Hi, our hotel customers keep asking for a delivery robot. It should take towels, parcels and room service from the front desk, up in the lift, to a guest's door, so that night staff can stay at the desk. It needs two separate compartments that open by themselves, each for the right guest only, and it has to know whether everything has been taken out. Each carries 10 kg. The clear space should be at least 280 mm wide and 350 deep, with one compartment 280 high and the other 210. We expect to sell 2,000 a year.

It shares lifts with guests, so keep it under 480 mm wide, 550 long, 1.1 m tall and 70 kg empty, and let it turn round inside a 650 mm circle. Fully loaded it should do 1.3 m/s on the level, climb 7 degree ramps, and cross 35 mm lift gaps and 20 mm door saddles bevelled 1 in 2. It mustn't drive down stairs or into glass doors. I want seven hours' work per charge at an average of 85 W. It backs onto our existing 24 V, 6 A dock, whose two sprung pads sit on the centreline, 108 and 140 mm above the floor. A compartment should open within 4 s, never press on a hand with more than 60 N, and stay shut against a 150 N pull even with the power off. Staff need an emergency stop that doesn't depend on software, and must be able to push a dead robot out of a lift.

Aim for $3,500 in parts and assembly. We're a robot assembly shop: two people with hand tools build each one, and any tooling has to pay for itself within three years' sales.

The designer's answer:

**What the brief asks in numbers**

I size the drive for the limit: 70 kg plus 20 kg of goods, 90 kg. On 7 degrees gravity takes 90 × 9.81 × sin 7° = 108 N. Rolling at 2 % adds 18 N, and accelerating at 0.4 m/s² adds 36 N. Three years' sales are 6,000 robots, over which the moulds for the large covers are spread.

**1. Turning in a lift: drive wheels in the middle**

Two driven wheels stand on the robot's midline, 340 mm apart, with a caster near each corner. The body is 420 × 490 mm with 75 mm corners, so with its bumper it turns in a 589 mm circle. Driven wheels 170 mm further back would save two casters, but the front corners would then sweep 887 mm.

**2. Keeping grip over saddles: sprung drive wheels**

With rigid wheels, a 20 mm saddle under the front casters would lift the drive wheels about 11 mm off the floor. Each wheel therefore slides on two 12 mm posts and can drop 15 mm and rise 25 mm.

- Two springs press with about 68 N each. With some 43 N of wheel and carrier, each tyre carries about 180 N.
- The ramp start needs 162 N from both tyres, a friction of 162 / 360 = 0.45.
- The tyre runs 48 mm outside the posts, which at rest tilts the carrier with at most 180 × 0.048 = 8.6 N m. Two ball bushes, each 57 mm long, share it.
- The 75 mm casters dip 4 mm into a 35 mm gap.

**3. Wheel torque: hub motors**

A start on the ramp asks 162 × 0.0825 / 2 = 6.7 N m a wheel. The 165 mm hub motors give 7 N m rated and 14 peak, and 1.5 m/s at 174 rpm. Motor, bearings, encoder and brake come as one bought unit, which saves assembly time. The brake holds 8 N m without power, and the parked ramp load is 108 × 0.0825 / 2 = 4.5 N m.

**4. Two bays under 1.1 m: doors that share one space**

A hinged door would swing 320 mm into the corridor. If both doors slid up, the upper one would reach 935 + 320 = 1,255 mm. So the upper door slides down in front of the lower one, and the lower slides up behind the upper, 15 mm further in. Only one bay can be open at a time, which suits one guest per delivery.

**5. Moving a wide door squarely and gently**

- Each door runs on two 9 mm ball rails. One cross shaft drives a rack at each side, so the door can't skew.
- The pinion's pitch radius is 13.5 mm. A 50 N push needs 0.68 N m, and the worm gearmotor gives 0.7. At 100 rpm the door moves at 141 mm/s.
- The worm holds without power. Its clutch slips at 2.5 N m, or 185 N at the racks. The upper door's own weight helps a thief, which leaves about 169 N.
- A current limit sets the push, and capacitive strips behind sill and cap turn the door back. The carriers pass the jambs in slots 4.5 mm wide, too narrow for a finger.

**6. A frame without press dies**

The chassis is laser-cut and bent steel: a 4 mm base plate, 3 mm bulkheads and deck, and 6 mm caster bridges. These need no dies, which serves the cost aim. Welded 6 × 16 mm bars stiffen the plate's edge past the wheel openings.

Six aluminium pillars carry the cabinet 70 mm above the deck and leave a slot for the lidar. Four extruded uprights, 677 mm long, join floor plate, shelf and roof. The front section includes rail seats, screw ports and jamb, so only holes are left to machine.

**7. Covers that stay flat**

Doors, skins, sill, cap and liners are moulded ABS, and the base shells PC-ABS. Thermoforming has cheaper moulds, but would leave ribs, bosses and tongues to be added by hand on every robot. The skins hang from the roof. Over 30 K, ABS outgrows aluminium by about 57 × 10⁻⁶ × 30 × 675 = 1.2 mm, and the skins end 1.5 mm above the sill.

**8. Seeing, weighing and stopping**

- A lidar and a depth camera look out through the slot. Sonars find glass, and four drop sensors look for stairs.
- Each liner stands free on four load cells under a camera, which together show whether a bay is empty. A touchscreen and a fingerprint reader in the cap identify the guest.
- The stop button sits in the left skin, 880 mm above the floor, within reach of someone standing; in the base shell, at 160 mm, staff would have to stoop to it. The bay behind leaves room for a hollow 13 mm deep, so the button stands 2.5 mm past the bumper. That is less than its 4 mm stroke, and a flat wall can't press it home. A lift's handrail, often some 900 mm up, still can, as the button stands 5 mm outside the skin. Lidar and side sonars look beneath such a rail, so the robot's route must keep clear of it, which is to be tested.
- The stop button's contacts cut the wheel supply and let the brakes close. The brakes slip at 6.5 N m, so they pull with 158 N. A loaded stop from 1.5 m/s takes 0.64 m, plus 0.15 m for 0.1 s of delay.
- A hold-to-run button releases the brakes from the pack or from a reserve battery, so a dead robot can be pushed.

**9. Energy and wiring**

A 25 Ah pack gives 24 × 25 / 85 = 7.1 h. It stands over the rear casters, where its weight helps to hold them down in a stop. Two nickel-plated brass contacts meet the dock's pads. Power and data trunks rise behind the bays through grommets, and the wheel leads have slack loops for the suspension.

**Making**

- Chassis, shelf, roof and brackets: laser-cut, bent where needed; mild steel painted black.
- Wheel carriers: milled from aluminium bar, with both bush seats bored in one set-up.
- Posts: hardened shafting, turned at the ends. Pinions: turned and hobbed. Racks: moulded acetal.
- Uprights and rail covers: sawn from extrusions, drilled and anodised.
- Covers and liners: injection moulded, with draft, and 1.5 mm radii inside the sill and behind the liners' flanges.
- Bumper strips: moulded EPDM.
- Bought: hub motors, casters, rails, bearings, gearmotors, battery, computers, sensors and screen.

**Assembly and service**

1. Fit posts, wheel modules and springs to the base plate. Clip each spring on its post, so that the deck meets no spring.
2. Add the driver on its hatch, both chassis ends, and the deck with lidar and pillars.
3. Fit the front base shell, the battery with its strap, the rear base shell and the bumpers.
4. Add floor plate, sill and uprights, then lower liner, shelf with door motors, shafts, upper liner, brace and roof.
5. Screw on the ball rails, hang the lower door, fit the rail covers, then hang the upper door.
6. Hook on the skins, slide on the cap and lock it through the rear vent.

For service, the driver comes out downward on its hatch. With the rear shell and strap off, the battery slides out backward.

**Check against the brief**

- Size: met, 425 × 495 mm over the bumper, 428 mm wide over the stop button and about 1,000 mm high. Turning circle: met, 589 mm.
- Mass: rated 63 kg, but the pieces add up to an estimated 69 kg; to be weighed.
- Compartments: met, 320 mm wide at the mouth and about 390 deep behind the lip, with openings 315 and 235 mm high.
- Speed: met by calculation, 1.5 m/s. Payload: allowed for in the drive; shelf and liners are to be tested under 10 kg each. Ramp: the torque is met, (108 + 18) × 0.0825 / 2 = 5.2 of 7 N m rated for the climb and 6.7 of 14 peak for the start; the tyres' grip is to be tested. Saddles and gaps: to be tested.
- Seven hours: missed once the pack wears. A new pack's full charge leaves only 1 % to spare, which is to be tested, and at 80 % it gives 24 × 25 × 0.8 / 85 = 5.6 h. The pack must grow to 7 × 85 / (24 × 0.8) = 31 Ah to allow for wear to 80 %, and its extra 1.4 kg must be saved elsewhere. The space over the rear casters must grow by about a quarter with it, as under 5 mm are free below the deck.
- Dock: contact heights met, 108 and 140 mm; charging to be tested.
- Opening time, 60 N push and 150 N pull: to be tested. Should the current limit fail, the clutch would still let through 185 N, so a second, independent limit has to be added. Without power, two hands can push back the edge of an open door.
- Guest identification, emptiness, glass and stair detection: to be tested.
- Emergency stop, and brake release without the pack: provided for in the circuit, to be tested. Pushing a dead robot over a lift gap: to be tested. Reach of the stop button: met, 880 mm above the floor.
- Cost and payback of the tooling: not costed, which must be done before any mould is ordered. Laser-cut metalwork, bought hub motors and unpainted mouldings serve it.
- Building with hand tools: not shown. Welding and clinched nuts need machines, so the metalwork must arrive with both done; a trial build must show the rest.
- Riding the lift without staff: open. How the robot calls it must be settled with the hotels.

Stability is the main trade-off. The springs take load off the casters, so a push of about 40 N at the cap may lift a pair. So may a hard press on the stop button, from 320 × 0.135 / 0.88 = 49 N. At 69 kg the casters carry 320 N. Driving forward, the front wheels trail to 150 mm from the midline, so with the weight centred the rear pair lifts at 320 × 0.15 = 48 N m, while a hard stop gives about 51. At 63 kg it lifts sooner still and the robot would lean on its springs, so this needs an early test. Casters further apart, with weaker springs if need be, must keep all four down in that stop; how far has to be worked out, at some cost in grip, weight or turning circle. A guest who leans on the cap can still lift a pair, and with the front wheels 150 mm from the midline the robot falls forward at 69 × 9.81 × 0.15 = 102 N m at most, or 102 N at the cap; how much more it stands with the casters moved is to be tested. The bumper has too little stroke for full speed and guards only the last creep at 0.08 m/s. Above that, a safety lidar must cut the wheel supply by itself when someone is within stopping distance; it is usually taller than the 70 mm between deck and cabinet, so room must be made for it, and its price and weight have to be checked against the $3,500 and the 70 kg.

**Lifting casters and a plain lidar**

The model that follows still has both, only one limit on the doors' push, and the 25 Ah pack. Casters, lidar and push limit must be put right before any robot meets a guest; the pack, before seven hours are promised.

design.py (build123d, millimetres) builds the pieces and their assembly, and ends with product, the parts list, where each made piece names the folder of its shop programs. Its other words: bodies: what moves as one, the first standing still; joins: how the copies of a body hold; joints: a tree, each at 0 in the pose drawn; stops: copies that meet at the end of a range; couples: gears, screws, belts and cables; rolls: how it runs on the floor; springs: their two ends; cables: drawn only; order: each copy with the way it comes from, and how far; show: about six seconds of the product at work; along: threaded on before the wire is fixed; carries: the load of its use; yearly: how many are made in a year; spec: the ratings, loads, sizes and flows of such a product; drives: what moves each axis; tools: tool points with their payload. Part 1 of 3:

FILE: design.py
"""Hotel delivery robot: a sprung differential-drive chassis under a two-bay cabinet with two sliding doors."""

from functools import cache
from math import acos, cos, pi, radians, sin, tan

from build123d import *


# Outline. The front looks toward -y, and heights are above the floor.
width, length, height, corner = 420, 490, 1000, 75
side_x, end_y = width / 2, length / 2
corner_x, corner_y = side_x - corner, end_y - corner
wall, seam, draft = 3, 1, 0.5
lean = tan(radians(draft))
rib_w, rib_h, door_rib_h, door_rib_pitch, gate_w, gate_t = 1.8, 5, 9, 30, 9, 2.5
cove = wall / 2  # inside corners between moulded walls
sides = (-1, 1)
clear = {3: 3.4, 4: 4.5, 5: 5.5, 6: 6.6}  # ISO 273 medium
coarse = {3: 0.5, 4: 0.7, 5: 0.8, 6: 1}  # ISO 261 pitches
nut_hole = {4: 5.4, 5: 6.4}  # self-clinching nuts
thin, light, medium, heavy, stout = 1.5, 2, 3, 4, 6  # sheet gauges
edge_break = 0.3  # on the open cut edges under the chassis

# Base shells
shell_z, shell_top, shell_ledge, shell_edge = 44, 217, 14, 5
shell_screw_y, shell_screw_low, shell_screw_high = 9, 66, 202
lamp_z, lamp_h, lamp_from, lamp_to = 170, 13.5, 77, 201
eye_z, eye_x, eye_d = 200, 13, 11  # the front sonar
contact_z, contact_pitch, contact_w, contact_h, contact_t, contact_screw_x = 124, 32, 30, 12, 10, 11
bumper_z, bumper_proud = 30, 2.5
bumper_t, fold_t, fold_gap, bumper_flange_t, ribbon_gap, edge_lead_x = 6, 2, 2, 2.5, 0.3, 45
bracket_x, bracket_z, bracket_y, bracket_foot_y = 18, 62, 232, 214
lamp_board_x, lamp_board_y, lamp_board_size, lamp_screw_z = 123, 226, (94, 36), 13
insulator_y, insulator_t, insulator_screw_x = end_y + 1 - contact_t, 3, 25
lug_window, lug_t, lug_l, lug_rise, lug_turn = 11, 0.8, 13, 5.3, 15
key_slot = (2, 8)

# Sill, doors and skins
slot_top, sill_top, sill_setback, sill_blend, sill_edge = 235, 272, 4.5, 40, 3
bridge_from, bridge_to = -68, 38
fitting_z, button_y, button_hole, socket_y, socket_hole = 251, -34, 12.5, -68, 18.5
sonar_xs, sonar_y = (-115, 0, 115), 64  # three at the rear and one in each side
skin_y, skin_top = -corner_y + 1.5, 919
skin_gap, hook_l = 1.5, 5.5  # the skins hang on the roof, and have room to grow above the sill
skin_z = sill_top + skin_gap
jamb_x, jamb_t = 199.5, 2.5
upper_door_z, upper_door_top, upper_travel = 556, 935, 320
lower_door_z, lower_door_top, lower_travel, door_step = 273, 575, 260, 15
step_outer_x, step_inner_x = 203, 188
vent_z, vent_w, vent_h = 907, 216, 9
tongue_inset, tongue_t, tongue_w, tongue_screw_z = 6, 2.5, 40, 934
side_tongue_ys, rear_tongue_xs = (-120, 5, 130), (-80, 80)
lap_w, lap_t, lap_gap = 6, 2, 0.5
sill_screws = [(s * 194, y) for s in sides for y in (-135, 60, 172)]
sill_hole = 3.6  # ISO 273 coarse, drilled in a jig once the moulding has shrunk
release_at = (86, 840)  # the brake release, in the right skin
stop_at, stop_h, stop_stroke = (86, 880), 18, 4  # the stop button, in the left skin
dish_d, dish_depth, dish_taper = 54, 13, 15  # its hollow, which leaves 2 between switch and liner
strip_w, strip_t, sill_strip_z, cap_strip_gap = 12, 1.5, 252, 3  # finger sensors

# Cap
cap_z, band_z, band_tilt, bevel = skin_top + seam, 973, 2.5, 25
nose_z, ridge_z, slope, back_slope, ridge_r, eaves_r, eaves_inset = 965, 994, 6, 1.5, 80, 6, 1.5
ridge_y = (ridge_z - nose_z) / tan(radians(slope)) - end_y
screen_y, screen_w, screen_l, glass_t = -74, 280, 184, 2.5
active_area = (217, 136)  # 10.1 inch
reader_y, reader_d = -204, 16
screen_back, vesa = 16.5, 75  # VESA 75
cap_slide, lock_x, lock_boss_y, lock_w = 8, 88, 204, 20
cap_studs, cap_screws = [(s * 153, -120) for s in sides], [(s * lock_x, lock_boss_y) for s in sides]
cap_props = [(0, 48), (0, 163)]

# Chassis
plate_z, plate_inset, deck_inset = 38, 7, 8
frame_t, frame_h, frame_end_x = 6, 16, 70  # with the plate, a corner bears 3.7 kN and a side 2 kN; a loaded knock at 0.3 m/s gives 1.5
plate_top = plate_z + heavy
frame_inside = plate_inset + frame_t
bumper_screw_inset, bumper_lug_r, bumper_hole = 19, 8, 5.8
bumper_screws = [p for x in (38, 92) for p in ((x, end_y - bumper_screw_inset), (x, bumper_screw_inset - end_y))] + [(side_x - bumper_screw_inset, s * y) for y in (95, 127) for s in sides]
bumper_screws += [(-x, y) for x, y in bumper_screws]
deck_z, deck_front = 193, -222
deck_top = deck_z + medium
wheel_d, wheel_w, wheel_x, axle_d, axle_flats = 165, 45, 170, 16, 14
axle_z, rim_d = wheel_d / 2, 126
post_x, post_y, post_d, spigot_d, spigot_l, spigot_play = 122, 45, 12, 9, 3.5, 0.06
carrier_z, carrier_w, carrier_l, carrier_h, post_way_d = 76, 35, 120, 40, 13
bush_d, bush_l, bush_seat, ball_gap = 21, 57, 36, 0.05  # LM12LUU; each bears 10.9 N m of tilt, and the wheel's offset with its peak torque asks 9
bush_z, bush_bore = carrier_z + carrier_h - bush_seat, bush_d + 0.04  # set in retaining compound, as a press would pinch the balls
axle_slot_w, axle_slot_depth = axle_d + 0.2, axle_z + axle_flats / 2 - carrier_z
rod_chamfer, rod_thread, clamp_thread, contact_thread = 0.5, (12, 16), (14, 18), (6, 7.5)  # threads: tapped depth, drilled depth
axle_cap_l, axle_cap_t = 56, 12
droop, bump, stop_tube_d, stop_tube_bore = 15, 25, 19, 11  # on a 25 ridge a wheel drops 14 while the casters cross it, and rises 25 when it does itself
spring_d, spring_wire, spring_coils, spring_free = 28, 2.5, 8.5, 93  # 2.8 N/mm and 68 N as fitted: 180 N on each tyre, and 100 N at a drop of 14
clip_z, clip_groove, clip_groove_w, clip_t, spring_seat_t = 188, 10, 1.25, 1.2, 3  # DIN 6799 10
spring_z, spring_top = carrier_z + carrier_h, clip_z - spring_seat_t
spring_fitted, bump_stop_z = spring_top - spring_z, bush_z + bush_l + bump
clamp_screws = [(a * 9, b * 18) for a in sides for b in sides]
caster_d, caster_w, caster_h, caster_trail, caster_bolt, caster_plate_t = 75, 24, 102, 20, 24, 4.5  # for a 40 gap, and a 25 ridge bevelled 1 in 2, which it takes at 0.3 m/s
caster_well = 2 * (corner - frame_inside)  # 4 clear of the swivelling wheel
casters = [(a * corner_x, b * corner_y) for b in sides for a in sides]
bridge_top = caster_h + stout
bulkhead_y, bulkhead_screw_y, bulkhead_screw_xs = 100, 88, (-115, 0, 115)
bridge_screw_z, bridge_screw_xs, leg_x, leg_y, leg_d = 76, (-120, -40, 40, 120), 70, 213, 14
guard_x, guard_screw_x, guard_screw_zs = 204.9, 190, (69, 165)
pad_size, pad_t, pad_squeezed, pad_loaded, pad_x = (100, 50), 5, 3.5, 4.5, 120
battery_w, battery_l, battery_h = 350, 110, 76  # over the rear casters, where its weight keeps them down while the robot brakes
battery_y, battery_z = bulkhead_y + medium + pad_squeezed + battery_l / 2, bridge_top + pad_loaded
battery_back, battery_socket, battery_plug = battery_y + battery_l / 2, (-54, 170), (24, 12, 19)
strap_z, strap_w = 135, 30
hatch_screws = [(a * 88, b * 40) for a in sides for b in sides]
driver_at, driver_size = (0, 0), (150, 90, 32)
driver_sockets = {"left motor": -56, "front edge": -40, "dump": -24, "driver CAN": -8, "driver power": 8, "torque-off": 24, "rear edge": 40, "right motor": 56}
dump_at, dump_size = (0, 118), (88, 46, 24)
reserve_at, reserve_size = (0, -165), (85, 58, 21)
computer_at, computer_size = (-92, -160), (150, 90, 40)
computer_sockets = {"service": -52, "sonars": -37, "drop sensors": -22, "data trunk": -7, "CAN": 8, "power board": 23, "lidar": 38, "depth camera": 53}
drop_x, drop_y, drop_screw_x, drop_h = 145, 206, 15, 33
drop_tilt, drop_splay = 25, 10  # through the slot they see the floor up to 1090 ahead of the casters; a loaded stop from 1.5 m/s takes 790
lidar_y, lidar_bolt = -190, 21.5
depth_at, depth_size, depth_tilt = (-55, -215), (44, 28, 27), 15
floor_z, floor_inset, pillar_d = sill_top - wall - medium, 10, 20
floor_top = floor_z + medium
pillars = [(s * x, y) for s in sides for x, y in ((150, -70), (176, 75), (110, 195))]
bushing_d, trunk_x, trunk_y, roof_trunk_y = 20, 50, 219, 215
loom_d, looms = 25, {"low": (0, 68), "driver": (0, 160), "rear": (45, 160)}
deck_bushings, deck_lane = [(s * 102, -125) for s in sides], 208
nut_h, standoff_hole, standoff_l, board_t, plug_h, ear_t = 2, 4.2, 12, 1.6, 8, 2.5
tight, bearing_tight = 0.04, 0.01  # interference of press fits
power_at, power_size, power_bolts = (82, -160), (180, 110), (85, 40)
power_z = caster_h + standoff_l
power_ports = {"battery": (-66, -10), "driver": (-66, 10), "dock": (-5, -36), "trunk": (20, 35), "computer": (48, -38), "stop": (22, -38), "button": (45, 37),
               "torque-off": (-68, 37), "brakes": (-52, 37), "release": (-2, 49), "reserve": (-48, -49), "gauge": (-14, 37),
               "lamp 1": (70, -28), "lamp 2": (80, -18), "lamp 3": (80, 18), "lamp 4": (68, 30)}

# Cabinet
bay_w, bay_depth, bay_r, bay_y, liner_wall = 320, 411, 12, -207, 3.5
sill_window_x, sill_window_ends = 188, ((bay_y - 5, 20), (232, 35))  # each end with its corner radius
lip_h, lip_foot, lip_foot_t = 15, 18, 2
cell_x, cell_ys, cell_h, cell_pin = 120, (-165, 150), 6.5, 5
cell_spots = [(s * cell_x, y) for y in cell_ys for s in sides]
shelf_top, shelf_screw_z, shelf_screw_ys = 595, 582, (-129, -54)
lower_bay_z, upper_bay_z = (z + cell_h + liner_wall for z in (floor_top, shelf_top))
lower_bay_h, upper_bay_h = 235 + lip_h, 315 + lip_h
liner_joint_z, liner_screw_xs, upper_liner_screw_z, lower_liner_screw_z = 564, (-120, 0, 120), 580, 550
shoulder_d, shoulder_l, liner_air = 5.5, 5, 1  # DIN 923 M4 x 5
apron_y = bay_y + wall + liner_air
camera_y, camera_w, camera_hole, access_hole = -70, 30, 17, 10
skin_rail_x, skin_rail_zs, skin_rail_ys, skin_rail_screw_ys = 201, (600, 645), (-163, 168), (15, 100)
roof_z = 946
roof_top = roof_z + light
shelf_window, roof_windows = (-95, 95, 10, 125), [(s * 25, s * 130, -140, 15) for s in sides]  # they keep the weight low
upright_x, upright_web, seat_x, port_x = 167, 4, 177, 172
upright_l = roof_z - floor_top
rear_upright_y, rear_port_y, port_thread = 150, 15, (11, 14)
fan_y, fan_size, fan_h, fan_bolt = 203, 50, 10, 20
brace_x, brace_y, brace_screw_y = 122, 214, 224.5
brace_screws, lock_y = [(s * brace_x, brace_screw_y) for s in sides], brace_y + light + nut_h
switch_loom, switch_lane, clip_zs = (183, -105), 11, (380, 530, 690, 850)
roof_bushings = [(s * trunk_x, roof_trunk_y) for s in sides] + [switch_loom]
display_at, display_size = (-70, 100), (120, 80, 16)
display_sockets = {"antennas": -39, "speaker": -26, "reader": -13, "screen": 0, "lower camera": 13, "upper camera": 26, "display data": 39}
roof_x, roof_y = side_x - tongue_inset - tongue_t, end_y - tongue_inset - tongue_t
speaker_y, speaker_size, speaker_d = roof_y - light, (64, 30, 16), 26
door_board_at, door_board_size = (62, 110), (120, 90)
door_board_z = roof_z + standoff_l
door_ports = {"trunk": (-36, 36), "lower motor": (-12, 38), "upper motor": (8, 38), "lower cells": (26, 38), "upper cells": (42, 38), "lower ends": (38, -38),
              "upper ends": (20, -38), "sill guard": (3, -38), "cap guard": (-11, -38), "display": (-42, -37), "fan": (-28, -38)}

# Door drives
rail_w, rail_h, block_h, block_w, block_l, block_thread = 9, 6.5, 10, 20, 40, 3  # MGN9H, M3 on a 20 mm pitch
block_pitch = 80
block_holes = [(a * 7.5, b * 8) for a in sides for b in sides]
block_x = seat_x + block_h
module, pinion_teeth, face_w, backlash = 1.5, 18, 8, 0.3
pitch, pinion_r = pi * module, module * pinion_teeth / 2
rack_screw_y, rack_line_y = 16, 23.5  # behind the rail
shaft_z, shaft_d, shaft_play, shaft_flat, flat_l = 570, 8, 0.02, 0.5, 6
pinion_x, hub_d, hub_l, grub_at = upright_x + upright_web + 1, 18, 6, 3.2
shaft_l = 2 * (pinion_x + hub_l + face_w)
collar_d, collar_l, grub_l, bearing_d = 10.5, 0.5, 5, 16
motor_x, motor_grub_x = 50, 57
motor_bracket_bolts = [(s * 30, s * y) for s in sides for y in (0, 55)]
grommet_d, grommet_hole, grommet_flange = 13, 9.5, (shoulder_l - light) / 2
shaft_flat_xs = (-pinion_x - grub_at, motor_grub_x, pinion_x + grub_at)
motor_holes = [(-24, 6), (12, -26)]
buffer_d, buffer_h = 10, 8
blade_x, door_screw_hole = side_x - door_step + 1.5, 3.8
carrier_gap, cover_t, cover_back_y, cover_foot, cover_screw_y = 1.5, 1.5, -116, 14, -109  # each carrier passes the jamb in a slot of 4.5
cover_spans = {"Lower": (sill_top + 3, shaft_z - 17), "Upper": (shaft_z + 17, skin_top + 6)}
cover_screw_zs = {name: (bottom + 20, (bottom + top) / 2, top - 20) for name, (bottom, top) in cover_spans.items()}
doors = {
    "Lower": dict(rail_y=-145, block_z=460, travel=lower_travel, carrier=(284, 590), boss_x=178, boss_y=-186, boss_zs=(305, 425, 545),
                  rack_teeth=61, rack_z=shaft_z - 27.5 * pitch, rack_screws=(-115, 0, 115), rail_screws=(-120, -40, 40, 100, 160), switch_zs=(294, 856), motor_side=1),
    "Upper": dict(rail_y=-70, block_z=720, travel=-upper_travel, carrier=(596, 890), boss_x=203, boss_y=-175, boss_zs=(620, 740, 860),
                  rack_teeth=74, rack_z=shaft_z + 34 * pitch, rack_screws=(-125, 0, 125), rail_screws=(-210, -110, -10, 90, 170), switch_zs=(294, 896), motor_side=-1),
}
for door in doors.values():
    door["shaft_y"] = door["rail_y"] + rack_line_y + pinion_r
    door["block_zs"] = [door["block_z"] + s * block_pitch / 2 for s in sides]
    door["block_screws"] = [(door["rail_y"] + dy, z + dz) for z in door["block_zs"] for dy, dz in block_holes]
    door["rail_l"] = abs(door["travel"]) + block_pitch + block_l
    door["rail_z"] = door["block_z"] + door["travel"] / 2
    door["buffer_zs"] = [door["rail_z"] + s * (door["rail_l"] + buffer_d) / 2 for s in sides]
drive_y = (doors["Lower"]["shaft_y"] + doors["Upper"]["shaft_y"]) / 2
upright_ports = [(s * port_x, y) for s in sides for y in (*(d["rail_y"] for d in doors.values()), rear_upright_y - rear_port_y, rear_upright_y + rear_port_y)]

ON = (Align.CENTER, Align.CENTER, Align.MIN)
UNDER = (Align.CENTER, Align.CENTER, Align.MAX)


# Sketch planes and common features

def level(z):
    return Plane.XY.offset(z)


def front(y, datum=0):
    """Upright plane at y that looks forward, with x and the height above the floor as coordinates, on a piece whose origin is datum high."""
    return Plane((0, y, -datum), x_dir=(1, 0, 0), z_dir=(0, -1, 0))


def flank(x, datum=0):
    """Upright plane at x that looks right, with y and the height as coordinates."""
    return Plane((x, 0, -datum), x_dir=(0, 1, 0), z_dir=(1, 0, 0))


def on_slope(y, datum=0):
    """The cap's front slope, with its origin at y."""
    return Plane(Pos(0, y, nose_z + (y + end_y) * tan(radians(slope)) - datum) * Rot(slope, 0, 0))


def four(dx, dy, at=(0, 0)):
    return [(at[0] + a * dx, at[1] + b * dy) for a in sides for b in sides]


def feet(size, at=(0, 0)):
    """The four fixing holes of a board."""
    return four(size[0] / 2 - 5, size[1] / 2 - 5, at)


def ears(size, at=(0, 0)):
    """The two fixing holes of a boxed unit."""
    return [(at[0] + s * (size[0] / 2 - 5), at[1]) for s in sides]


def power_feet(at=(0, 0)):
    return four(*power_bolts, at) + [at]


def drop_mounts():
    """Under the floor plate's corners, looking along the robot and a little outward."""
    return [Rot(0, 0, turn) * Pos(s * drop_x, -drop_y, floor_z) * Rot(0, 0, s * drop_splay) for turn in (0, 180) for s in sides]


def drop_ears():
    return [mount * Pos(s * drop_screw_x, 0, -2) * Rot(180, 0, 0) for mount in drop_mounts() for s in sides]


def outline(inset=0, plane=Plane.XY):
    """The robot's rounded plan."""
    with BuildSketch(plane) as plan:
        RectangleRounded(width - 2 * inset, length - 2 * inset, corner - inset)
    return plan.sketch


def discs(plane, points, d):
    with BuildSketch(plane) as sketch:
        with Locations(*points):
            Circle(d / 2)
    return sketch.sketch


def panes(plane, *spans, r=0):
    """Rectangles, each as (left, right, bottom, top)."""
    with BuildSketch(plane) as sketch:
        for u0, u1, v0, v1 in spans:
            with Locations(((u0 + u1) / 2, (v0 + v1) / 2)):
                RectangleRounded(abs(u1 - u0), abs(v1 - v0), r) if r else Rectangle(abs(u1 - u0), abs(v1 - v0))
    return sketch.sketch


def figure(plane, *points):
    with BuildSketch(plane) as sketch:
        with BuildLine():
            Polyline(*points, close=True)
        make_face()
    return sketch.sketch


def folded(plane, t, *points):
    """Section of bent sheet: the points follow one face, the metal lies to their left, and bends have an inside radius of t."""
    line = [Vector(p) for p in points]
    ways = [(b - a).normalized() for a, b in zip(line, line[1:])]
    lefts = [Vector(-w.Y, w.X) for w in ways]
    other = [p + (a + b) * (t / (1 + a.dot(b))) for p, a, b in zip(line, lefts[:1] + lefts, lefts + lefts[-1:])]
    with BuildSketch(plane) as section:
        with BuildLine():
            Polyline(*line, *other[::-1], close=True)
        make_face()
        for k in range(1, len(line) - 1):
            turns_left = ways[k - 1].cross(ways[k]).Z > 0
            for spot, inside in ((line[k], not turns_left), (other[k], turns_left)):
                fillet(section.vertices().sort_by_distance(spot)[0], t if inside else 2 * t)
    return section.sketch


def drill(plane, points, d, reach=5):
    """Holes that reach so far to both sides of the plane."""
    extrude(discs(plane, points, d), reach, both=True, mode=Mode.SUBTRACT)


def blind_thread(face, points, d, tapped, drilled):
    """Tapped blind holes in a face, each ending in its drill's point."""
    core = (d - coarse[d]) / 2
    extrude(discs(face, points, d), -tapped, mode=Mode.SUBTRACT)
    extrude(discs(face, points, 2 * core), -drilled, mode=Mode.SUBTRACT)
    with Locations(*[face.offset(-drilled) * Pos(p) for p in points]):
        Cone(0, core, 0.6 * core, align=UNDER, mode=Mode.SUBTRACT)


def mirrored(part):
    with BuildPart() as other_hand:
        add(part)
        mirror(about=Plane.YZ, mode=Mode.REPLACE)
    return other_hand.part


# Covers

def shell_plan(inset, z):
    """Plan of a base shell, which opens by its draft toward the seam."""
    near, far = side_x - inset, side_x - inset - (end_y - inset) * lean
    with BuildSketch(level(z)) as plan:
        Polygon((-far, inset - end_y), (far, inset - end_y), (near, 0), (-near, 0), align=None)
        fillet(plan.vertices().group_by(Axis.Y)[0], corner - inset)
    return plan.sketch


def shell_body(inset, top, bottom=0, edge=0):
    """A drafted block of the shell's plan between two heights, with a rounded top edge."""
    with BuildPart() as body:
        extrude(shell_plan(inset, bottom - 1), top - bottom + 2)
        wedge = figure(flank(0), (0, bottom), (0, top), (-length, top - length * lean), (-length, bottom + length * lean))
        extrude(wedge, width, both=True, mode=Mode.INTERSECT)
        if edge:
            fillet([e for e in body.faces().sort_by(Axis.Z)[-1].edges() if e.center().Y < -1], edge)
    return body.part


def lamp_slot(margin=0, end=lamp_to):
    """The drafted room of the right light slot, about its middle height."""
    with BuildPart() as slot:
        extrude(panes(front(-185), (lamp_from - margin, end + margin, -lamp_h / 2 - margin, lamp_h / 2 + margin), r=5 + margin), 61, taper=1)
    return slot.part


def lamp_slots():
    return [Pos(0, 0, lamp_z - shell_z) * Rot(0, turn, 0) * lamp_slot() for turn in (0, 180)]


def dish(grow=0):
    """The hollow in which the stop button sits."""
    with BuildPart(Plane((-side_x, stop_at[0], stop_at[1] - skin_z), z_dir=(1, 0, 0))) as hollow:
        r, depth = dish_d / 2 + grow, dish_depth + grow
        Cone(r, r - depth * tan(radians(dish_taper)), depth, align=ON)
        fillet(hollow.edges().sort_by(Axis.X)[-1], cove + grow)
    return hollow.part


@cache
def base_shell():
    """What both base shells share: wall, ledge, light slots, bosses, and a gate pad behind the lower edge"""
    top, inside = shell_top - shell_z, wall - end_y
    lamp_screws = four(lamp_board_x, lamp_screw_z, (0, lamp_z))
    bracket_screws = [(s * bracket_x, bracket_z) for s in sides]
    with BuildPart() as shell:
        add(shell_body(0, top, edge=shell_edge))
        add(shell_body(wall, top - wall, -10, shell_edge - wall), mode=Mode.SUBTRACT)
        extrude(shell_plan(shell_ledge, top - 10), 20, mode=Mode.SUBTRACT)
        split(bisect_by=front(-seam / 2))
        add(lamp_slots(), mode=Mode.SUBTRACT)
        extrude(panes(front(inside), (-gate_w / 2, gate_w / 2, 0, 5)), -gate_t)
        for y, points in ((-lamp_board_y, lamp_screws), (-bracket_y, bracket_screws)):
            extrude(discs(front(y, shell_z), points, 6), y - inside + 1, taper=draft)
            extrude(discs(front(y, shell_z), points, 2.4), y - inside, taper=draft, mode=Mode.SUBTRACT)
    return shell.part


@cache
def make_front_shell(drilled=True):
    face = front(-end_y, shell_z)
    with BuildPart() as shell:
        add(base_shell())
        drill(face, [(s * eye_x, eye_z) for s in sides], eye_d + 0.5)
        if drilled:
            drill(flank(0, shell_z), [(-shell_screw_y, shell_screw_low)], clear[4], width)
    return shell.part


@cache
def make_rear_shell(drilled=True):
    bosses, plane = [(s * insulator_screw_x, contact_z) for s in sides], front(-insulator_y, shell_z)
    half_w, half_h = contact_w / 2 + 0.5, contact_h / 2 + 0.5
    windows = [(-half_w, half_w, z - half_h, z + half_h) for z in (contact_z + s * contact_pitch / 2 for s in sides)]
    with BuildPart() as shell:
        add(base_shell())
        extrude(panes(plane, *windows), contact_t, mode=Mode.SUBTRACT)
        extrude(discs(plane, bosses, 6), 7, taper=draft)
        extrude(discs(plane, bosses, 2.3), 7.3, mode=Mode.SUBTRACT)
        if drilled:
            drill(flank(0, shell_z), [(-shell_screw_y, shell_screw_high)], clear[4], width)
    return shell.part


@cache
def make_diffuser():
    """An opal bar that fills a light slot, with a flange that is bonded behind the wall."""
    with BuildPart() as diffuser:
        for outer, slot in ((0, lamp_slot(-0.2)), (wall, lamp_slot(2.5, lamp_to - 12))):
            with BuildPart():
                extrude(shell_plan(outer, 0), lamp_h, both=True)
                extrude(shell_plan(wall + 1.2, 0), lamp_h, both=True, mode=Mode.SUBTRACT)
                add(slot, mode=Mode.INTERSECT)
        split(bisect_by=front(-198))
    return diffuser.part


@cache
def bumper_seat(inset, z):
    """The band under the base plate's rim, with a lug at each of the bumper's screws."""
    with BuildSketch(level(z)) as band:
        add(outline(inset))
        add(outline(frame_inside), mode=Mode.SUBTRACT)
        with Locations(*bumper_screws):
            Circle(bumper_lug_r)
            Circle(bumper_hole / 2, mode=Mode.SUBTRACT)
    return band.sketch


@cache
def make_bumper():
    """Half of the dark lower edge. Its face stands proud of the shell on a soft fold, which leaves the push to the switch behind it; its flange is clamped under the base plate."""
    back, seat = bumper_t - bumper_proud, plate_z - bumper_z
    with BuildPart() as bumper:
        extrude(outline(-bumper_proud), shell_z - seam - bumper_z)
        chamfer(bumper.edges().group_by(Axis.Z)[0], 2)
        extrude(outline(back, level(fold_t)), shell_z, mode=Mode.SUBTRACT)
        extrude(outline(back + fold_gap), seat)
        extrude(outline(back + fold_gap + fold_t), seat, mode=Mode.SUBTRACT)
        extrude(bumper_seat(back + fold_gap, seat), -bumper_flange_t)
        split(bisect_by=front(-seam / 2))
    return bumper.part


@cache
def make_bumper_clamp():
    """Holds both bumpers along one side. Its shoulder screws pass through their lugs, and squeeze them by a fifth."""
    with BuildPart() as clamp:
        extrude(bumper_seat(plate_inset + 1, 0), medium)
        split(bisect_by=flank(seam / 2))
    return clamp.part


def sill_plan(inset, z):
    """The sill's front is set back, so that the upper door passes it, and runs out into the sides."""
    half = [(width, -length), (width, skin_y + sill_blend), (side_x - inset, skin_y + sill_blend), (side_x - inset - sill_setback, skin_y)]
    with BuildSketch(level(z)) as plan:
        add(outline(inset))
        add(figure(Plane.XY, *half, *[(-x, y) for x, y in half[::-1]]), mode=Mode.SUBTRACT)
        add(outline(inset + sill_setback))
    return plan.sketch


@cache
def make_sill(drilled=True):
    """Origin: the foot of the two bridges that close the lidar slot at the sides."""
    datum = shell_top + seam
    top, slot = sill_top - datum, tongue_w / 2 + 0.5
    near, far = tongue_inset - 0.3, tongue_inset + tongue_t + 0.3
    with BuildPart() as sill:
        extrude(sill_plan(0, 0), top, taper=draft)
        fillet([e for e in sill.edges().group_by(Axis.Z)[-1] if e.center().Y < -corner_y - 5], sill_edge)
        with BuildPart(mode=Mode.SUBTRACT) as room:
            extrude(sill_plan(wall, 0), top - wall, taper=draft)
            fillet(room.edges().group_by(Axis.Z)[-1], cove)
        for y, way in ((bridge_from, -1), (bridge_to, 1)):
            gap = figure(flank(0, datum), (y, shell_top), (y + way * 2, slot_top), (way * length, slot_top), (way * length, shell_top))
            extrude(gap, width, both=True, mode=Mode.SUBTRACT)
        for y, r in sill_window_ends:
            extrude(panes(level(top), (-sill_window_x, sill_window_x, y, -y / 2), r=r), -wall, mode=Mode.SUBTRACT)
        slots = [(s * (side_x - near), s * (side_x - far), y - slot, y + slot) for s in sides for y in side_tongue_ys]
        slots += [(x - slot, x + slot, end_y - far, end_y - near) for x in rear_tongue_xs]
        extrude(panes(level(top), *slots), -wall - cove, mode=Mode.SUBTRACT)
        if drilled:
            drill(level(top), sill_screws, sill_hole)
            drill(flank(-side_x, datum), [(button_y, fitting_z)], button_hole)
            drill(flank(-side_x, datum), [(socket_y, fitting_z)], socket_hole)
            drill(front(end_y, datum), [(x + s * eye_x, fitting_z) for x in sonar_xs for s in sides], eye_d + 0.5)
            drill(flank(0, datum), [(sonar_y + s * eye_x, fitting_z) for s in sides], eye_d + 0.5, width)
    return sill.part


def stepped_edge(datum, gap=0):
    """All that lies under the upper door's top edge, which steps down round both corners."""
    half = [(width, 0), (width, skin_top), (step_outer_x + gap * 1.4, skin_top), (step_inner_x + gap * 0.4, upper_door_top + gap)]
    return figure(front(-corner_y + 5, datum), *half, *[(-x, z) for x, z in half[::-1]])


def door_panel(door, inset, bottom, top, rib_zs):
    """A door that wraps both front corners, with a grid of ribs and three screw bosses on each side."""
    bosses, seat = [(s * door["boss_x"], z) for s in sides for z in door["boss_zs"]], front(door["boss_y"], bottom)
    crest, half = front(inset + wall + door_rib_h - end_y, bottom), rib_w / 2
    with BuildPart() as panel:
        extrude(outline(inset), top - bottom)
        extrude(outline(inset + wall), top - bottom, mode=Mode.SUBTRACT)
        split(bisect_by=front(-corner_y - 0.7))
        with BuildPart():
            with Locations(*[seat * Pos(p) for p in bosses]):
                Cone(4, 4 + 45 * lean, 45, align=ON)
            root = crest.offset(door_rib_h + 1)
            for z in rib_zs:
                extrude(panes(root, (-side_x, side_x, z - half, z + half)), -door_rib_h - 1, taper=1)
            for x in range(-110, 111, 55):
                extrude(panes(root, (x - half, x + half, rib_zs[0], rib_zs[-1])), -door_rib_h, taper=1)
            extrude(outline(inset + wall / 2), top - bottom, mode=Mode.INTERSECT)
        with BuildPart(mode=Mode.SUBTRACT):
            extrude(discs(seat, bosses, 2.9), 32, taper=draft)
            extrude(outline(inset + wall - 0.2), top - bottom, mode=Mode.INTERSECT)
    return panel.part


@cache
def make_upper_door():
    with BuildPart() as panel:
        add(door_panel(doors["Upper"], 0, upper_door_z, upper_door_top, range(605, skin_top, door_rib_pitch)))
        extrude(stepped_edge(upper_door_z), length, both=True, mode=Mode.INTERSECT)
    return panel.part


@cache
def make_lower_door():
    return door_panel(doors["Lower"], door_step, lower_door_z, lower_door_top, range(290, lower_door_top, door_rib_pitch))


def tongues(plane, face):
    """Sections of a skin's two joggled tongues: one slides in the sill, one hooks over the roof and is screwed to it behind the cap."""
    a, b, c = face - tongue_inset - tongue_t, face - tongue_inset, face - 1
    with BuildSketch(plane) as section:
        for edge, way, tip in ((skin_z, 1, sill_top - 9), (skin_top, -1, roof_top)):
            add(figure(Plane.XY, (a, tip), (b, tip), (b, edge), (c, edge), (c, edge + way * tongue_t), (a, edge + way * tongue_t)))
        add(panes(Plane.XY, (a - hook_l, b, roof_top, roof_top + tongue_t)))
    return section.sketch


@cache
def side_skin():
    """Its front edge turns in, and leaves a slot too narrow for a child's finger. At half height its ribs are low, and bear on the skin rail."""
    root, half = flank(side_x - wall + 1, skin_z), rib_w / 2
    low_rib = side_x - wall + 1 - (skin_rail_x + medium + 0.3)
    with BuildPart() as skin:
        extrude(outline(), skin_top - skin_z)
        extrude(outline(wall), skin_top - skin_z, mode=Mode.SUBTRACT)
        extrude(panes(Plane.XY, (corner_x + 0.7, width, skin_y, length)), height, mode=Mode.INTERSECT)
        for y in side_tongue_ys:
            extrude(tongues(front(y, skin_z), side_x), tongue_w / 2, both=True)
        extrude(panes(flank(side_x - wall, skin_z), (skin_y, skin_y + jamb_t, skin_z, skin_top)), jamb_x + wall - side_x, taper=1)
        fillet(skin.edges().filter_by(Axis.Z).sort_by_distance((side_x - wall, skin_y + jamb_t, skin_z))[0], cove)
        for y in (-152, -98, -45, 8, 60, 112, 165):
            extrude(panes(root, (y - half, y + half, 290, 905)), -low_rib, taper=1)
            for z0, z1 in ((290, skin_rail_zs[0] - 17), (skin_rail_zs[1] + 2, 905)):
                extrude(panes(root, (y - half, y + half, z0, z1)), -rib_h - 4, taper=1)
        for z in (330, 510, 690, 870):
            extrude(panes(root, (-152, 165, z - half, z + half)), -rib_h - 1, taper=1)
        drill(flank(side_x - tongue_inset, skin_z), [(y, tongue_screw_z) for y in side_tongue_ys], clear[4])
    return skin.part


@cache
def make_right_skin():
    with BuildPart() as skin:
        add(side_skin())
        drill(flank(side_x, skin_z), [release_at], button_hole)
    return skin.part


@cache
def make_left_skin():
    with BuildPart() as skin:
        add(mirrored(side_skin()))
        add(dish(wall))
        add(dish(), mode=Mode.SUBTRACT)
        drill(flank(-side_x, skin_z), [stop_at], 22.3, 20)  # IEC 60947-5-1 panel hole D22
    return skin.part


@cache
def make_rear_skin():
    """Both upright edges lap behind the side skins. Origin: the middle of its lower outside edge."""
    root, half, edge = front(1 - wall, skin_z), rib_w / 2, corner_x - 0.3
    with BuildPart() as skin:
        extrude(panes(front(0, skin_z), (-edge, edge, skin_z, skin_top)), wall)
        face, back = -wall - lap_gap, -wall - lap_gap - lap_t
        lap = [(edge - lap_t, -wall), (edge, -wall), (edge, face), (edge + lap_w, face), (edge + lap_w, back), (edge - lap_t, back)]
        for s in sides:
            extrude(figure(Plane.XY, *[(s * x, y) for x, y in lap]), skin_top - skin_z, dir=(0, 0, 1))
        for x in rear_tongue_xs:
            extrude(tongues(flank(x, skin_z), 0), tongue_w / 2, both=True)
        for x in (-125, 0, 125):
            extrude(panes(root, (x - half, x + half, 290, 874)), rib_h + 4, taper=1)
        for z in (330, 510, 690, 870):
            extrude(panes(root, (-125, 125, z - half, z + half)), rib_h + 1, taper=1)
        extrude(panes(front(0, skin_z), (-vent_w / 2, vent_w / 2, vent_z - vent_h / 2, vent_z + vent_h / 2), r=4), wall, mode=Mode.SUBTRACT)
        drill(front(-tongue_inset, skin_z), [(x, tongue_screw_z) for x in rear_tongue_xs], clear[4])
    return skin.part


@cache
def cap_body(inset):
    """A hipped roof on an upright band: bevels all round, the screen's slope, and a nearly level part behind it."""
    eaves = Plane(Pos(0, 0, band_z - cap_z - inset * tan(radians(45 - bevel / 2))) * Rot(band_tilt, 0, 0))
    with BuildPart() as body:
        extrude(outline(inset + eaves_inset, eaves), height - band_z, taper=90 - bevel)
        extrude(outline(inset + eaves_inset - 70 * tan(radians(12)), eaves.offset(-70)), 70, taper=12)
        fillet([e for e in body.edges() if abs(eaves.to_local_coords(e @ 0.5).Z) < 1], eaves_r - inset)
        extrude(outline(inset), height - cap_z + 5, taper=draft, mode=Mode.INTERSECT)
        with BuildSketch(flank(0, cap_z + inset)) as crest:
            Polygon((-length, 0), (length, 0), (length, ridge_z + (length - ridge_y) * tan(radians(back_slope))), (ridge_y, ridge_z), (-length, nose_z - end_y * tan(radians(slope))), align=None)
            fillet(crest.vertices().sort_by_distance((ridge_y, ridge_z, 0))[0], ridge_r - inset)
        extrude(amount=width, both=True, mode=Mode.INTERSECT)
    return body.part


def screen_pane(margin, depth):
    """The screen's outline grown by margin, depth under the slope."""
    with BuildSketch(on_slope(screen_y, cap_z + depth / cos(radians(slope)))) as pane:
        RectangleRounded(screen_w + 2 * margin, screen_l + 2 * margin, max(4 + margin, 2))
    return pane.sketch


@cache
def make_cap():
    """Six bosses: two take keyhole studs, two the locking brackets, and two prop the top on the roof."""
    up, seat = (0, 0, 1), roof_top - cap_z
    bosses = [(x, y, seat) for x, y in cap_studs + cap_props] + [(x, y, seat + light) for x, y in cap_screws]
    with BuildPart() as cap:
        add(cap_body(0))
        with BuildPart(mode=Mode.SUBTRACT):
            add(cap_body(wall))
            extrude(screen_pane(wall, glass_t + wall), 10, dir=up, mode=Mode.SUBTRACT)
            with Locations(*bosses):
                Cone(4.75, 4.75 + 60 * lean, 60, align=ON, mode=Mode.SUBTRACT)
            with BuildPart():
                with Locations(*bosses):
                    Cylinder(2.5, 9, align=ON)
                    Cone(2.4, 2.4 - 60 * lean, 60, align=ON)
                add(cap_body(wall + 0.2), mode=Mode.INTERSECT)
        extrude(screen_pane(0.6, glass_t), 10, dir=up, mode=Mode.SUBTRACT)
        extrude(screen_pane(-10, glass_t), 6, dir=up, both=True, mode=Mode.SUBTRACT)
        extrude(stepped_edge(cap_z, seam), corner + 10, dir=(0, -1, 0), mode=Mode.SUBTRACT)
        drill(level(on_slope(reader_y, cap_z).origin.Z), [(0, reader_y)], reader_d + 1.5, 6)
    return cap.part


def liner_body(bay_h, grow):
    """The room of a bay, grown on all sides. Origin: the middle of the mouth's lower edge."""
    with BuildPart() as body:
        with BuildSketch(Plane((0, 0, bay_h / 2), x_dir=(1, 0, 0), z_dir=(0, 1, 0))):
            RectangleRounded(bay_w + 2 * grow, bay_h + 2 * grow, bay_r + grow)
        extrude(amount=bay_depth + grow, taper=draft)
        fillet(body.faces().sort_by(Axis.Y)[-1].edges(), 5 + grow)
    return body.part


def liner(bay_z, bay_h, flange, screw_z, drilled):
    """A tub that stands on four load cells and touches nothing else; its shoulder screws only keep it from being lifted out."""
    with BuildPart() as tub:
        add(liner_body(bay_h, liner_wall))
        extrude(panes(front(wall, bay_z), (-upright_x, upright_x, *flange), r=3), wall)
        fillet(tub.faces().filter_by(Plane.XZ).sort_by(Axis.Y)[1].inner_wires()[0].edges(), cove)
        add(liner_body(bay_h, 0), mode=Mode.SUBTRACT)
        drill(front(0, bay_z), [(x, screw_z) for x in liner_screw_xs], shoulder_d + 2 * liner_air)
        if drilled:
            drill(level(bay_h), [(0, camera_y - bay_y)], camera_hole, 8)
    return tub.part


@cache
def make_upper_liner(drilled=True):
    return liner(upper_bay_z, upper_bay_h, (liner_joint_z + 2 * liner_air, upper_bay_z + upper_bay_h + 7), upper_liner_screw_z, drilled)


@cache
def make_lower_liner(drilled=True):
    return liner(lower_bay_z, lower_bay_h, (sill_top, liner_joint_z), lower_liner_screw_z, drilled)


@cache
def make_bay_lip():
    """Bonded into a bay's mouth: it keeps parcels out of the doors' lane, and spills in the tub."""
    mouth = Plane((0, wall, lip_h), x_dir=(1, 0, 0), z_dir=(0, 1, 0))
    with BuildPart() as lip:
        add(liner_body(lower_bay_h, 0))
        extrude(figure(flank(0), (0, -1), (lip_foot, -1), (lip_foot, bay_r - 2), (wall, lip_h), (0, lip_h)), bay_w, both=True, mode=Mode.INTERSECT)
        with BuildPart(mode=Mode.SUBTRACT) as room:
            with BuildSketch(mouth):
                RectangleRounded(bay_w - 2 * lip_foot_t, 2 * (lip_h - lip_foot_t), bay_r - lip_foot_t)
            extrude(amount=lip_foot, taper=-draft)
            fillet(room.edges().group_by(Axis.Y)[0], cove)
    return lip.part


# Chassis

@cache
def make_base_plate():
    """The wheel driver and both hub motors come out downward through it. Four reamed holes locate the posts."""
    with BuildPart() as plate:
        extrude(outline(plate_inset), heavy)
        wells = [(s * (wheel_x - 29), s * (side_x - frame_inside), -axle_z - 3, axle_z + 3) for s in sides]
        axle_ways = [(s * (post_x - 20), s * wheel_x, -axle_cap_l / 2 - 3, axle_cap_l / 2 + 3) for s in sides]
        x, y = driver_size[0] / 2 + 3, driver_size[1] / 2 + 3
        extrude(panes(Plane.XY, *wells, *axle_ways, (-x, x, -y, y), r=6), heavy, mode=Mode.SUBTRACT)
        drill(Plane.XY, casters, caster_well)
        drill(Plane.XY, four(post_x, post_y), spigot_d)
        drill(Plane.XY, four(leg_x, leg_y), clear[6])
        drill(Plane.XY, [(x, s * bulkhead_screw_y) for s in sides for x in bulkhead_screw_xs], clear[5])
        drill(Plane.XY, four(bracket_x, bracket_foot_y), clear[4])
        drill(Plane.XY, ears(reserve_size, reserve_at), clear[3])
        drill(Plane.XY, hatch_screws + bumper_screws, 4)
    return plate.part


@cache
def make_edge_frame():
    """Flat bar, welded on edge along one side of the base plate. It carries knocks past the wells of two casters and a drive wheel."""
    with BuildPart() as frame:
        extrude(outline(plate_inset), frame_h)
        extrude(outline(frame_inside), frame_h, mode=Mode.SUBTRACT)
        split(bisect_by=flank(frame_end_x))
    return frame.part


@cache
def make_bulkhead():
    """A channel across the chassis, with its flanges turned toward the wheels. Origin: the foot of its inner face."""
    high, web = deck_z - plate_top, front(0, plate_top)
    with BuildPart() as bulkhead:
        extrude(folded(Plane.YZ, medium, (20, high), (-medium, high), (-medium, 0), (20, 0)), corner_x, both=True)
        extrude(panes(front(0), (-200, 200, frame_h + 1, high - 10), r=3), medium)
        drill(web, list(looms.values()), loom_d)
        drill(web, ears(dump_size, dump_at), 4)
        drill(web, [(x, bridge_screw_z) for x in bridge_screw_xs], clear[6])
        drill(web, [(s * guard_screw_x, z) for s in sides for z in (*guard_screw_zs, strap_z)], clear[4])
        drill(Plane.XY, [(x, bulkhead_y - bulkhead_screw_y) for x in bulkhead_screw_xs], nut_hole[5], high)
    return bulkhead.part


@cache
def make_caster_bridge():
    """Carries two casters below; above, computer and power board at the front, or the battery at the rear."""
    back, top = -bulkhead_y - medium, level(stout / 2)
    with BuildPart() as bridge:
        extrude(folded(flank(0, caster_h), stout, (back, bridge_screw_z - 14), (back, bridge_top), (deck_front, bridge_top)), 175, both=True)
        fillet(bridge.edges().filter_by(Axis.Z).group_by(Axis.Y)[0], 12)
        drill(top, [p for s in sides for p in four(caster_bolt, caster_bolt, (s * corner_x, -corner_y))], 6)
        drill(top, [(s * leg_x, -leg_y) for s in sides], clear[6])
        drill(top, ears(computer_size, computer_at), 4)
        drill(top, power_feet(power_at), standoff_hole)
        extrude(panes(front(back, caster_h), (-20, 20, 0, looms["low"][1] + 16), r=6), stout, mode=Mode.SUBTRACT)
        drill(front(back, caster_h), [(x, bridge_screw_z) for x in bridge_screw_xs], 6, stout)
    return bridge.part


@cache
def make_wheel_guard():
    """Ties the bulkheads together outside a wheel, and takes the shells' side screws. Origin: its outer face, at the base plate's top."""
    web = flank(0, plate_top)
    with BuildPart() as guard:
        extrude(folded(level(frame_h + 1), light, (-24, -bulkhead_y), (0, -bulkhead_y), (0, bulkhead_y), (-24, bulkhead_y)), 140 - frame_h)
        extrude(panes(web, (-22, 22, 170, shell_screw_high + 8), r=3), -light)
        extrude(panes(web, (-75, -15, 85, 160), (15, 75, 85, 160), r=10), -light, mode=Mode.SUBTRACT)
        drill(web, [(s * shell_screw_y, z) for s in sides for z in (shell_screw_low, shell_screw_high)], nut_hole[4])
        drill(front(0, plate_top), [(guard_screw_x - guard_x, z) for z in (*guard_screw_zs, strap_z)], nut_hole[4], length)
    return guard.part


@cache
def make_deck():
    with BuildPart() as deck:
        extrude(outline(deck_inset), medium)
        split(bisect_by=front(deck_front), keep=Keep.BOTTOM)
        drill(Plane.XY, four(post_x, post_y) + pillars, clear[6])
        drill(Plane.XY, [(x, s * bulkhead_screw_y) for s in sides for x in bulkhead_screw_xs], clear[5])
        drill(Plane.XY, four(lidar_bolt, lidar_bolt, (0, lidar_y)) + ears(depth_size, depth_at), clear[3])
        drill(Plane.XY, [(0, lidar_y)] + deck_bushings, bushing_d)
    return deck.part


@cache
def make_driver_hatch():
    """Carries and cools the wheel driver."""
    with BuildPart() as hatch:
        extrude(panes(Plane.XY, (-98, 98, -54, 54), r=6), medium)
        drill(Plane.XY, hatch_screws, clear[4])
        drill(Plane.XY, ears(driver_size, driver_at), 4)
    return hatch.part


@cache
def make_battery_strap():
    """A hoop that draws the battery against the pads on the rear bulkhead."""
    x, foot, tip = battery_w / 2 + 0.5, bulkhead_y + medium, guard_screw_x + 9
    with BuildPart() as strap:
        extrude(folded(Plane.XY, light, (-tip, foot), (-x, foot), (-x, battery_back), (x, battery_back), (x, foot), (tip, foot)), strap_w / 2, both=True)
        drill(front(foot), [(s * guard_screw_x, 0) for s in sides], clear[4])
    return strap.part


@cache
def make_battery_pad():
    with BuildPart() as pad:
        with BuildSketch():
            RectangleRounded(*pad_size, 4)
        extrude(amount=pad_t)
    return pad.part


@cache
def make_shell_bracket():
    """Origin: its heel."""
    with BuildPart() as bracket:
        extrude(folded(Plane.YZ, light, (0, 28), (0, 0), (27, 0)), 27, both=True)
        drill(front(0, plate_top), [(s * bracket_x, bracket_z) for s in sides], clear[3])
        drill(Plane.XY, [(s * bracket_x, bracket_y - bracket_foot_y) for s in sides], nut_hole[4])
    return bracket.part


def tapped_rod(d, long):
    """A rod with chamfered ends, tapped M6 in both."""
    with BuildPart() as rod:
        Cylinder(d / 2, long, align=ON)
        chamfer(rod.edges().filter_by(GeomType.CIRCLE), rod_chamfer)
        for end in (Plane.YX, level(long)):
            blind_thread(end, [(0, 0)], 6, *rod_thread)
    return rod.part


@cache
def make_post():
    """Hardened and ground shafting, with a spigot below and a groove for the spring's clip above. Origin: its shoulder."""
    long, groove = deck_z - plate_top, clip_z + clip_t - plate_top
    with BuildPart() as post:
        Cylinder(post_d / 2, long, align=ON)
        Cylinder((spigot_d - spigot_play) / 2, spigot_l, align=UNDER)
        rims = post.edges().filter_by(GeomType.CIRCLE).sort_by(Axis.Z)
        chamfer([rims[0], rims[-1]], rod_chamfer)
        revolve(panes(Plane.XZ, (clip_groove / 2, post_d, groove - clip_groove_w, groove)), Axis.Z, mode=Mode.SUBTRACT)
        for end in (level(-spigot_l).reverse(), level(long)):
            blind_thread(end, [(0, 0)], 6, *rod_thread)
    return post.part


@cache
def make_pillar():
    return tapped_rod(pillar_d, floor_z - deck_top)


@cache
def make_bridge_leg():
    return tapped_rod(leg_d, caster_h - plate_top)


@cache
def make_wheel_carrier():
    """Runs on two posts in long ball bushes, which stand on the floors of their seats. The axle's upper flat bears in the slot, and its lower flat stands 0.5 proud for the cap to squeeze."""
    with BuildPart() as carrier:
        Box(carrier_w, carrier_l, carrier_h, align=ON)
        with Locations(*[(0, s * post_y, carrier_h) for s in sides]):
            CounterBoreHole(post_way_d / 2, bush_bore / 2, bush_seat)
        chamfer(carrier.edges().filter_by(GeomType.CIRCLE).group_by(Axis.Z)[-1], rod_chamfer)
        Box(carrier_w, axle_slot_w, axle_slot_depth, align=ON, mode=Mode.SUBTRACT)
        blind_thread(Plane.XY.reverse(), clamp_screws, 6, *clamp_thread)
    return carrier.part


@cache
def make_axle_cap():
    with BuildPart() as cap:
        Box(carrier_w, axle_cap_l, axle_cap_t, align=ON)
        drill(Plane.XY, clamp_screws, clear[6], axle_cap_t)
    return cap.part


def tube(outside, bore, long):
    with BuildPart() as sleeve:
        Cylinder(outside / 2, long, align=ON)
        Hole(bore / 2)
    return sleeve.part


@cache
def make_spring():
    return tube(spring_d, spring_d - 2 * spring_wire, spring_fitted)


@cache
def make_droop_stop():
    return tube(stop_tube_d, stop_tube_bore, carrier_z - droop - plate_top)


@cache
def make_bump_stop():
    return tube(stop_tube_d, stop_tube_bore, spring_top - bump_stop_z)


@cache
def make_insulator():
    """Each lead's lug is screwed straight onto its contact through a window, so no plastic lies in the joint."""
    with BuildPart() as plate:
        extrude(panes(Plane.XY, (-33, 33, -26, 26), r=4), insulator_t)
        drill(Plane.XY, four(contact_screw_x, contact_pitch / 2) + [(s * insulator_screw_x, 0) for s in sides], clear[3])
        drill(Plane.XY, [(0, s * contact_pitch / 2) for s in sides], lug_window)
    return plate.part


@cache
def make_contact():
    with BuildPart() as contact:
        Box(contact_w, contact_h, contact_t, align=UNDER)
        blind_thread(Plane.XY, [(s * contact_screw_x, 0) for s in (-1, 0, 1)], 3, *contact_thread)
    return contact.part


# Cabinet frame

@cache
def make_floor_plate():
    """The upper door's racks pass through the two small windows; the large one lets in the cooling air."""
    y = doors["Upper"]["rail_y"] + rack_screw_y
    with BuildPart() as plate:
        extrude(outline(floor_inset), medium)
        extrude(panes(Plane.XY, *[(s * (seat_x - 1), s * (block_x + 3), y - 6, y + 12) for s in sides], r=1.5), medium, mode=Mode.SUBTRACT)
        extrude(panes(Plane.XY, (-110, 110, -150, 90), r=30), medium, mode=Mode.SUBTRACT)
        drill(Plane.XY, pillars, clear[6])
        drill(Plane.XY, upright_ports, clear[5])
        drill(Plane.XY, sill_screws + [(p.position.X, p.position.Y) for p in drop_ears()], 3)
        drill(Plane.XY, cell_spots, cell_pin + 1.6)
        drill(Plane.XY, brace_screws, nut_hole[4])
        drill(Plane.XY, [(s * trunk_x, trunk_y) for s in sides], bushing_d)
    return plate.part


def tap_ends(ys):
    for end in (Plane.XY.reverse(), level(upright_l)):
        blind_thread(end, [end.to_local_coords(Vector(port_x - upright_x, y, end.origin.Z)) for y in ys], 5, *port_thread)


def seat_screw_zs(door, switches):
    return [door["rail_z"] + z for z in door["rail_screws"]] + door["buffer_zs"] + list(door["switch_zs"] if switches else [])

def front_upright(switches):
    """An extruded web with two ribs that seat the rails and take the end screws. Its front is the bays' jamb, from the liners to the lower carrier. Origin: the foot of its inner face."""
    face, rib = flank(0, floor_top), seat_x - upright_x
    with BuildPart() as upright:
        with BuildSketch() as section:
            add(panes(Plane.XY, (0, upright_web, -160, -16), *[(0, rib, d["rail_y"] - 6, d["rail_y"] + 6) for d in doors.values()]))
            add(panes(Plane.XY, (upright_web - jamb_t, upright_web, bay_y, -160), (upright_web, block_x - carrier_gap - upright_x, skin_y, skin_y + jamb_t)))
            fillet(section.vertices(), 0.6)
        extrude(amount=upright_l)
        tap_ends([d["rail_y"] for d in doors.values()])
        drill(face, [(y, shelf_screw_z) for y in shelf_screw_ys], clear[4])
        drill(face, [(cover_screw_y, z) for zs in cover_screw_zs.values() for z in zs], 3)
        for d in doors.values():
            drill(face, [(d["rail_y"], z) for z in seat_screw_zs(d, switches)], 3, rib)
            drill(face, [(d["shaft_y"], shaft_z)], bearing_d - bearing_tight)  # F688 seat, N7
    return upright.part


@cache
def make_right_upright():
    return front_upright(switches=True)


@cache
def make_left_upright():
    return mirrored(front_upright(switches=False))


def rail_cover(name):
    """An extrusion that shuts in the lower door's rail, rack, buffers and switches. Its nose is the jamb between the two carriers. Origin: on the robot's axis, at half its length."""
    (bottom, top), foot, outside = cover_spans[name], upright_x + upright_web, blade_x - carrier_gap
    with BuildPart() as cover:
        with BuildSketch() as section:
            add(panes(Plane.XY, (foot, foot + cover_t, cover_back_y, cover_back_y + cover_foot), (foot, outside, cover_back_y - cover_t, cover_back_y),
                      (outside - cover_t, outside, skin_y, cover_back_y), (block_x + thin + carrier_gap, outside, skin_y, skin_y + cover_t)))
            fillet(section.vertices(), 0.6)
        extrude(amount=(top - bottom) / 2, both=True)
        drill(flank(foot, (bottom + top) / 2), [(cover_screw_y, z) for z in cover_screw_zs[name]], clear[3])
    return cover.part


@cache
def make_lower_rail_cover():
    return rail_cover("Lower")


@cache
def make_upper_rail_cover():
    return rail_cover("Upper")


@cache
def make_rear_upright():
    """An extruded channel with a screw port in each corner."""
    half = rear_port_y + 5
    with BuildPart() as upright:
        with BuildSketch() as section:
            add(panes(Plane.XY, (0, upright_web, -half, half), *[(0, x, s * (half - y), s * half) for s in sides for x, y in ((10, 10), (18, upright_web))]))
            fillet(section.vertices(), 0.8)
        extrude(amount=upright_l)
        tap_ends([s * rear_port_y for s in sides])
        drill(flank(0, floor_top), [(0, shelf_screw_z)], clear[4])
    return upright.part


@cache
def make_shelf():
    """Carries the upper bay, the door motors and the skin rails, and its two tongues back the rear skin. Origin: its top face."""
    drop, side = 21, flank(0, shelf_top)
    with BuildPart() as shelf:
        extrude(folded(front(172), light, (upright_x, -drop), (upright_x, 0), (-upright_x, 0), (-upright_x, -drop)), 332)
        extrude(folded(side, light, (0, shelf_top), (apron_y, shelf_top), (apron_y, lower_liner_screw_z - 10)), 150, both=True)
        extrude(panes(Plane.XY, *[(s * (trunk_x - 15), s * 115, 150, end_y - wall - 0.5) for s in sides], r=8), -light)
        extrude(panes(Plane.XY, shelf_window, r=20), -light, mode=Mode.SUBTRACT)
        extrude(panes(side, *[(d["shaft_y"] - 11, d["shaft_y"] + 11, 0, shaft_z + 11) for d in doors.values()], r=3), width, both=True, mode=Mode.SUBTRACT)
        drill(Plane.XY, [(s * trunk_x, trunk_y) for s in sides], bushing_d)
        drill(side, [(y, shelf_screw_z) for y in (*shelf_screw_ys, *skin_rail_screw_ys, rear_upright_y)], nut_hole[4], width)
        drill(front(apron_y, shelf_top), [(x, z) for x in liner_screw_xs for z in (lower_liner_screw_z, upper_liner_screw_z)], 4)
        drill(Plane.XY, [(x, drive_y + y) for x, y in motor_bracket_bolts], clear[4])
        drill(Plane.XY, [(d["motor_side"] * motor_grub_x, d["shaft_y"]) for d in doors.values()], access_hole)
        drill(Plane.XY, cell_spots, cell_pin + 1.6)
    return shelf.part


@cache
def make_right_skin_rail():
    """A Z on the shelf's side. Its long flange backs the skin, and reaches forward outside the upper door's carrier."""
    (ledge, top), back = skin_rail_zs, front(rear_upright_y - 25, shelf_top)
    outer = [(skin_rail_x, top), (skin_rail_x, ledge)]
    with BuildPart() as rail:
        extrude(folded(back, medium, *outer, (upright_x, ledge), (upright_x, shelf_screw_z - 9)), 135, dir=(0, -1, 0))
        extrude(folded(back, medium, *outer, (upright_x + 9, ledge)), 167, dir=(0, -1, 0))
        extrude(panes(flank(skin_rail_x, shelf_top), (*skin_rail_ys, ledge + 6, top), r=3), medium)
        drill(flank(upright_x, shelf_top), [(y, shelf_screw_z) for y in skin_rail_screw_ys], clear[4])
    return rail.part


@cache
def make_left_skin_rail():
    return mirrored(make_right_skin_rail())


@cache
def make_roof():
    """The skins are screwed to its three flanges, and a tab holds the speaker behind the vent. Origin: its underside."""
    x, y, low = roof_x, roof_y, tongue_screw_z - 8
    with BuildPart() as roof:
        extrude(folded(front(corner_y, roof_z), light, (x, low), (x, roof_top), (-x, roof_top), (-x, low)), corner_y + 160)
        extrude(folded(flank(0, roof_z), light, (y, low), (y, roof_top), (-190, roof_top)), 130, both=True)
        extrude(figure(Plane.XY, (-190, 160), (190, 160), (190, 185), (145, 228), (-145, 228), (-190, 185)), light)
        extrude(panes(front(y, roof_z), (-36, 36, vent_z - 19, low + 5), r=4), light)
        extrude(panes(Plane.XY, *roof_windows, r=20), light, mode=Mode.SUBTRACT)
        drill(flank(0, roof_z), [(y, tongue_screw_z) for y in side_tongue_ys], nut_hole[4], width)
        drill(front(y, roof_z), [(x, tongue_screw_z) for x in rear_tongue_xs] + ears(speaker_size, (0, vent_z)), nut_hole[4])
        drill(front(y, roof_z), [(0, vent_z)], speaker_d)
        drill(Plane.XY, upright_ports, clear[5])
        drill(Plane.XY, brace_screws, clear[4])
        drill(Plane.XY, [(u, v + cap_slide) for u, v in cap_studs], 10)
        keyways = [(u - 3, u + 3, v - 4, v + cap_slide) for u, v in cap_studs] + [(u - 5, u + 5, v - 5, lock_y + 2) for u, v in cap_screws]
        leg_ways = [(u - lock_w / 2 - 1, u + lock_w / 2 + 1, lock_y - 3, lock_y + light + cap_slide + 0.5) for u, _ in cap_screws]
        extrude(panes(Plane.XY, *keyways, *leg_ways, r=1), light, mode=Mode.SUBTRACT)
        drill(Plane.XY, ears(display_size, display_at) + four(fan_bolt, fan_bolt, (0, fan_y)), nut_hole[4])
        drill(Plane.XY, feet(door_board_size, door_board_at), standoff_hole)
        drill(Plane.XY, [(0, fan_y)], fan_size - 8)
        drill(Plane.XY, roof_bushings, bushing_d)
    return roof.part


@cache
def make_rear_brace():
    """A cross from floor plate to roof, which keeps the cabinet from swaying sideways. The cap is locked to its upper pads."""
    web, tip = front(brace_y + light, floor_top), brace_screw_y + 7
    with BuildPart() as brace:
        for s in sides:
            x, side = s * brace_x, flank(s * brace_x, floor_top)
            extrude(figure(web, (x - 11, floor_top + 20), (x + 11, floor_top + 20), (11 - x, roof_z - 20), (-11 - x, roof_z - 20)), light)
            extrude(panes(web, (s * (lock_x - 10), x, vent_z - 10, vent_z + 10)), light)
            extrude(folded(side, light, (brace_y, floor_top + 35), (brace_y, floor_top), (tip, floor_top)), 18, both=True)
            extrude(folded(side, light, (tip, roof_z), (brace_y, roof_z), (brace_y, vent_z - 10)), 18, both=True)
        drill(Plane.XY, brace_screws, clear[4])
        drill(level(upright_l), brace_screws, nut_hole[4])
        drill(web, [(s * lock_x, vent_z) for s in sides], nut_hole[4])
    return brace.part


@cache
def make_cap_bracket():
    """Hangs from the cap through the roof; its screw is reached through the rear vent."""
    y = lock_y + light
    with BuildPart() as bracket:
        extrude(folded(flank(0, roof_top), light, (y, vent_z - 8), (y, roof_top + light), (lock_boss_y - 10, roof_top + light)), lock_w / 2, both=True)
        drill(Plane.XY, [(0, lock_boss_y)], clear[4])
        drill(front(y, roof_top), [(0, vent_z)], clear[5])
    return bracket.part


@cache
def make_screen_bracket():
    """Its legs bear under the cap's ledge and draw the screen into its recess. Origin: the face on the screen's back."""
    x, rise = screen_w / 2 - 3, screen_back - glass_t - wall
    with BuildPart() as bracket:
        extrude(folded(Plane.XZ, light, (-x, rise), (-x, -light), (x, -light), (x, rise)), 48, both=True)
        drill(Plane.XY, four(vesa / 2, vesa / 2), clear[4])
    return bracket.part


# Door drives

@cache
def make_motor_bracket():
    """Each gearmotor rides on its shaft, and a leg takes only its torque, through two rubber grommets. Origin: the middle of its top face."""
    x, low = motor_x + grommet_flange + light, shaft_z - 35 - (shelf_top - light)
    with BuildPart() as bracket:
        extrude(folded(Plane.XZ, light, (x, low), (x, 0), (-x, 0), (-x, low)), 72, both=True)
        drill(Plane.XY, motor_bracket_bolts, nut_hole[4])
        for d in doors.values():
            s, y = d["motor_side"], d["shaft_y"] - drive_y
            drill(flank(0, shelf_top - light), [(y, shaft_z)], 20, x)
            drill(flank(s * x, shelf_top - light), [(y + s * dy, shaft_z + dz) for dy, dz in motor_holes], grommet_hole)
    return bracket.part
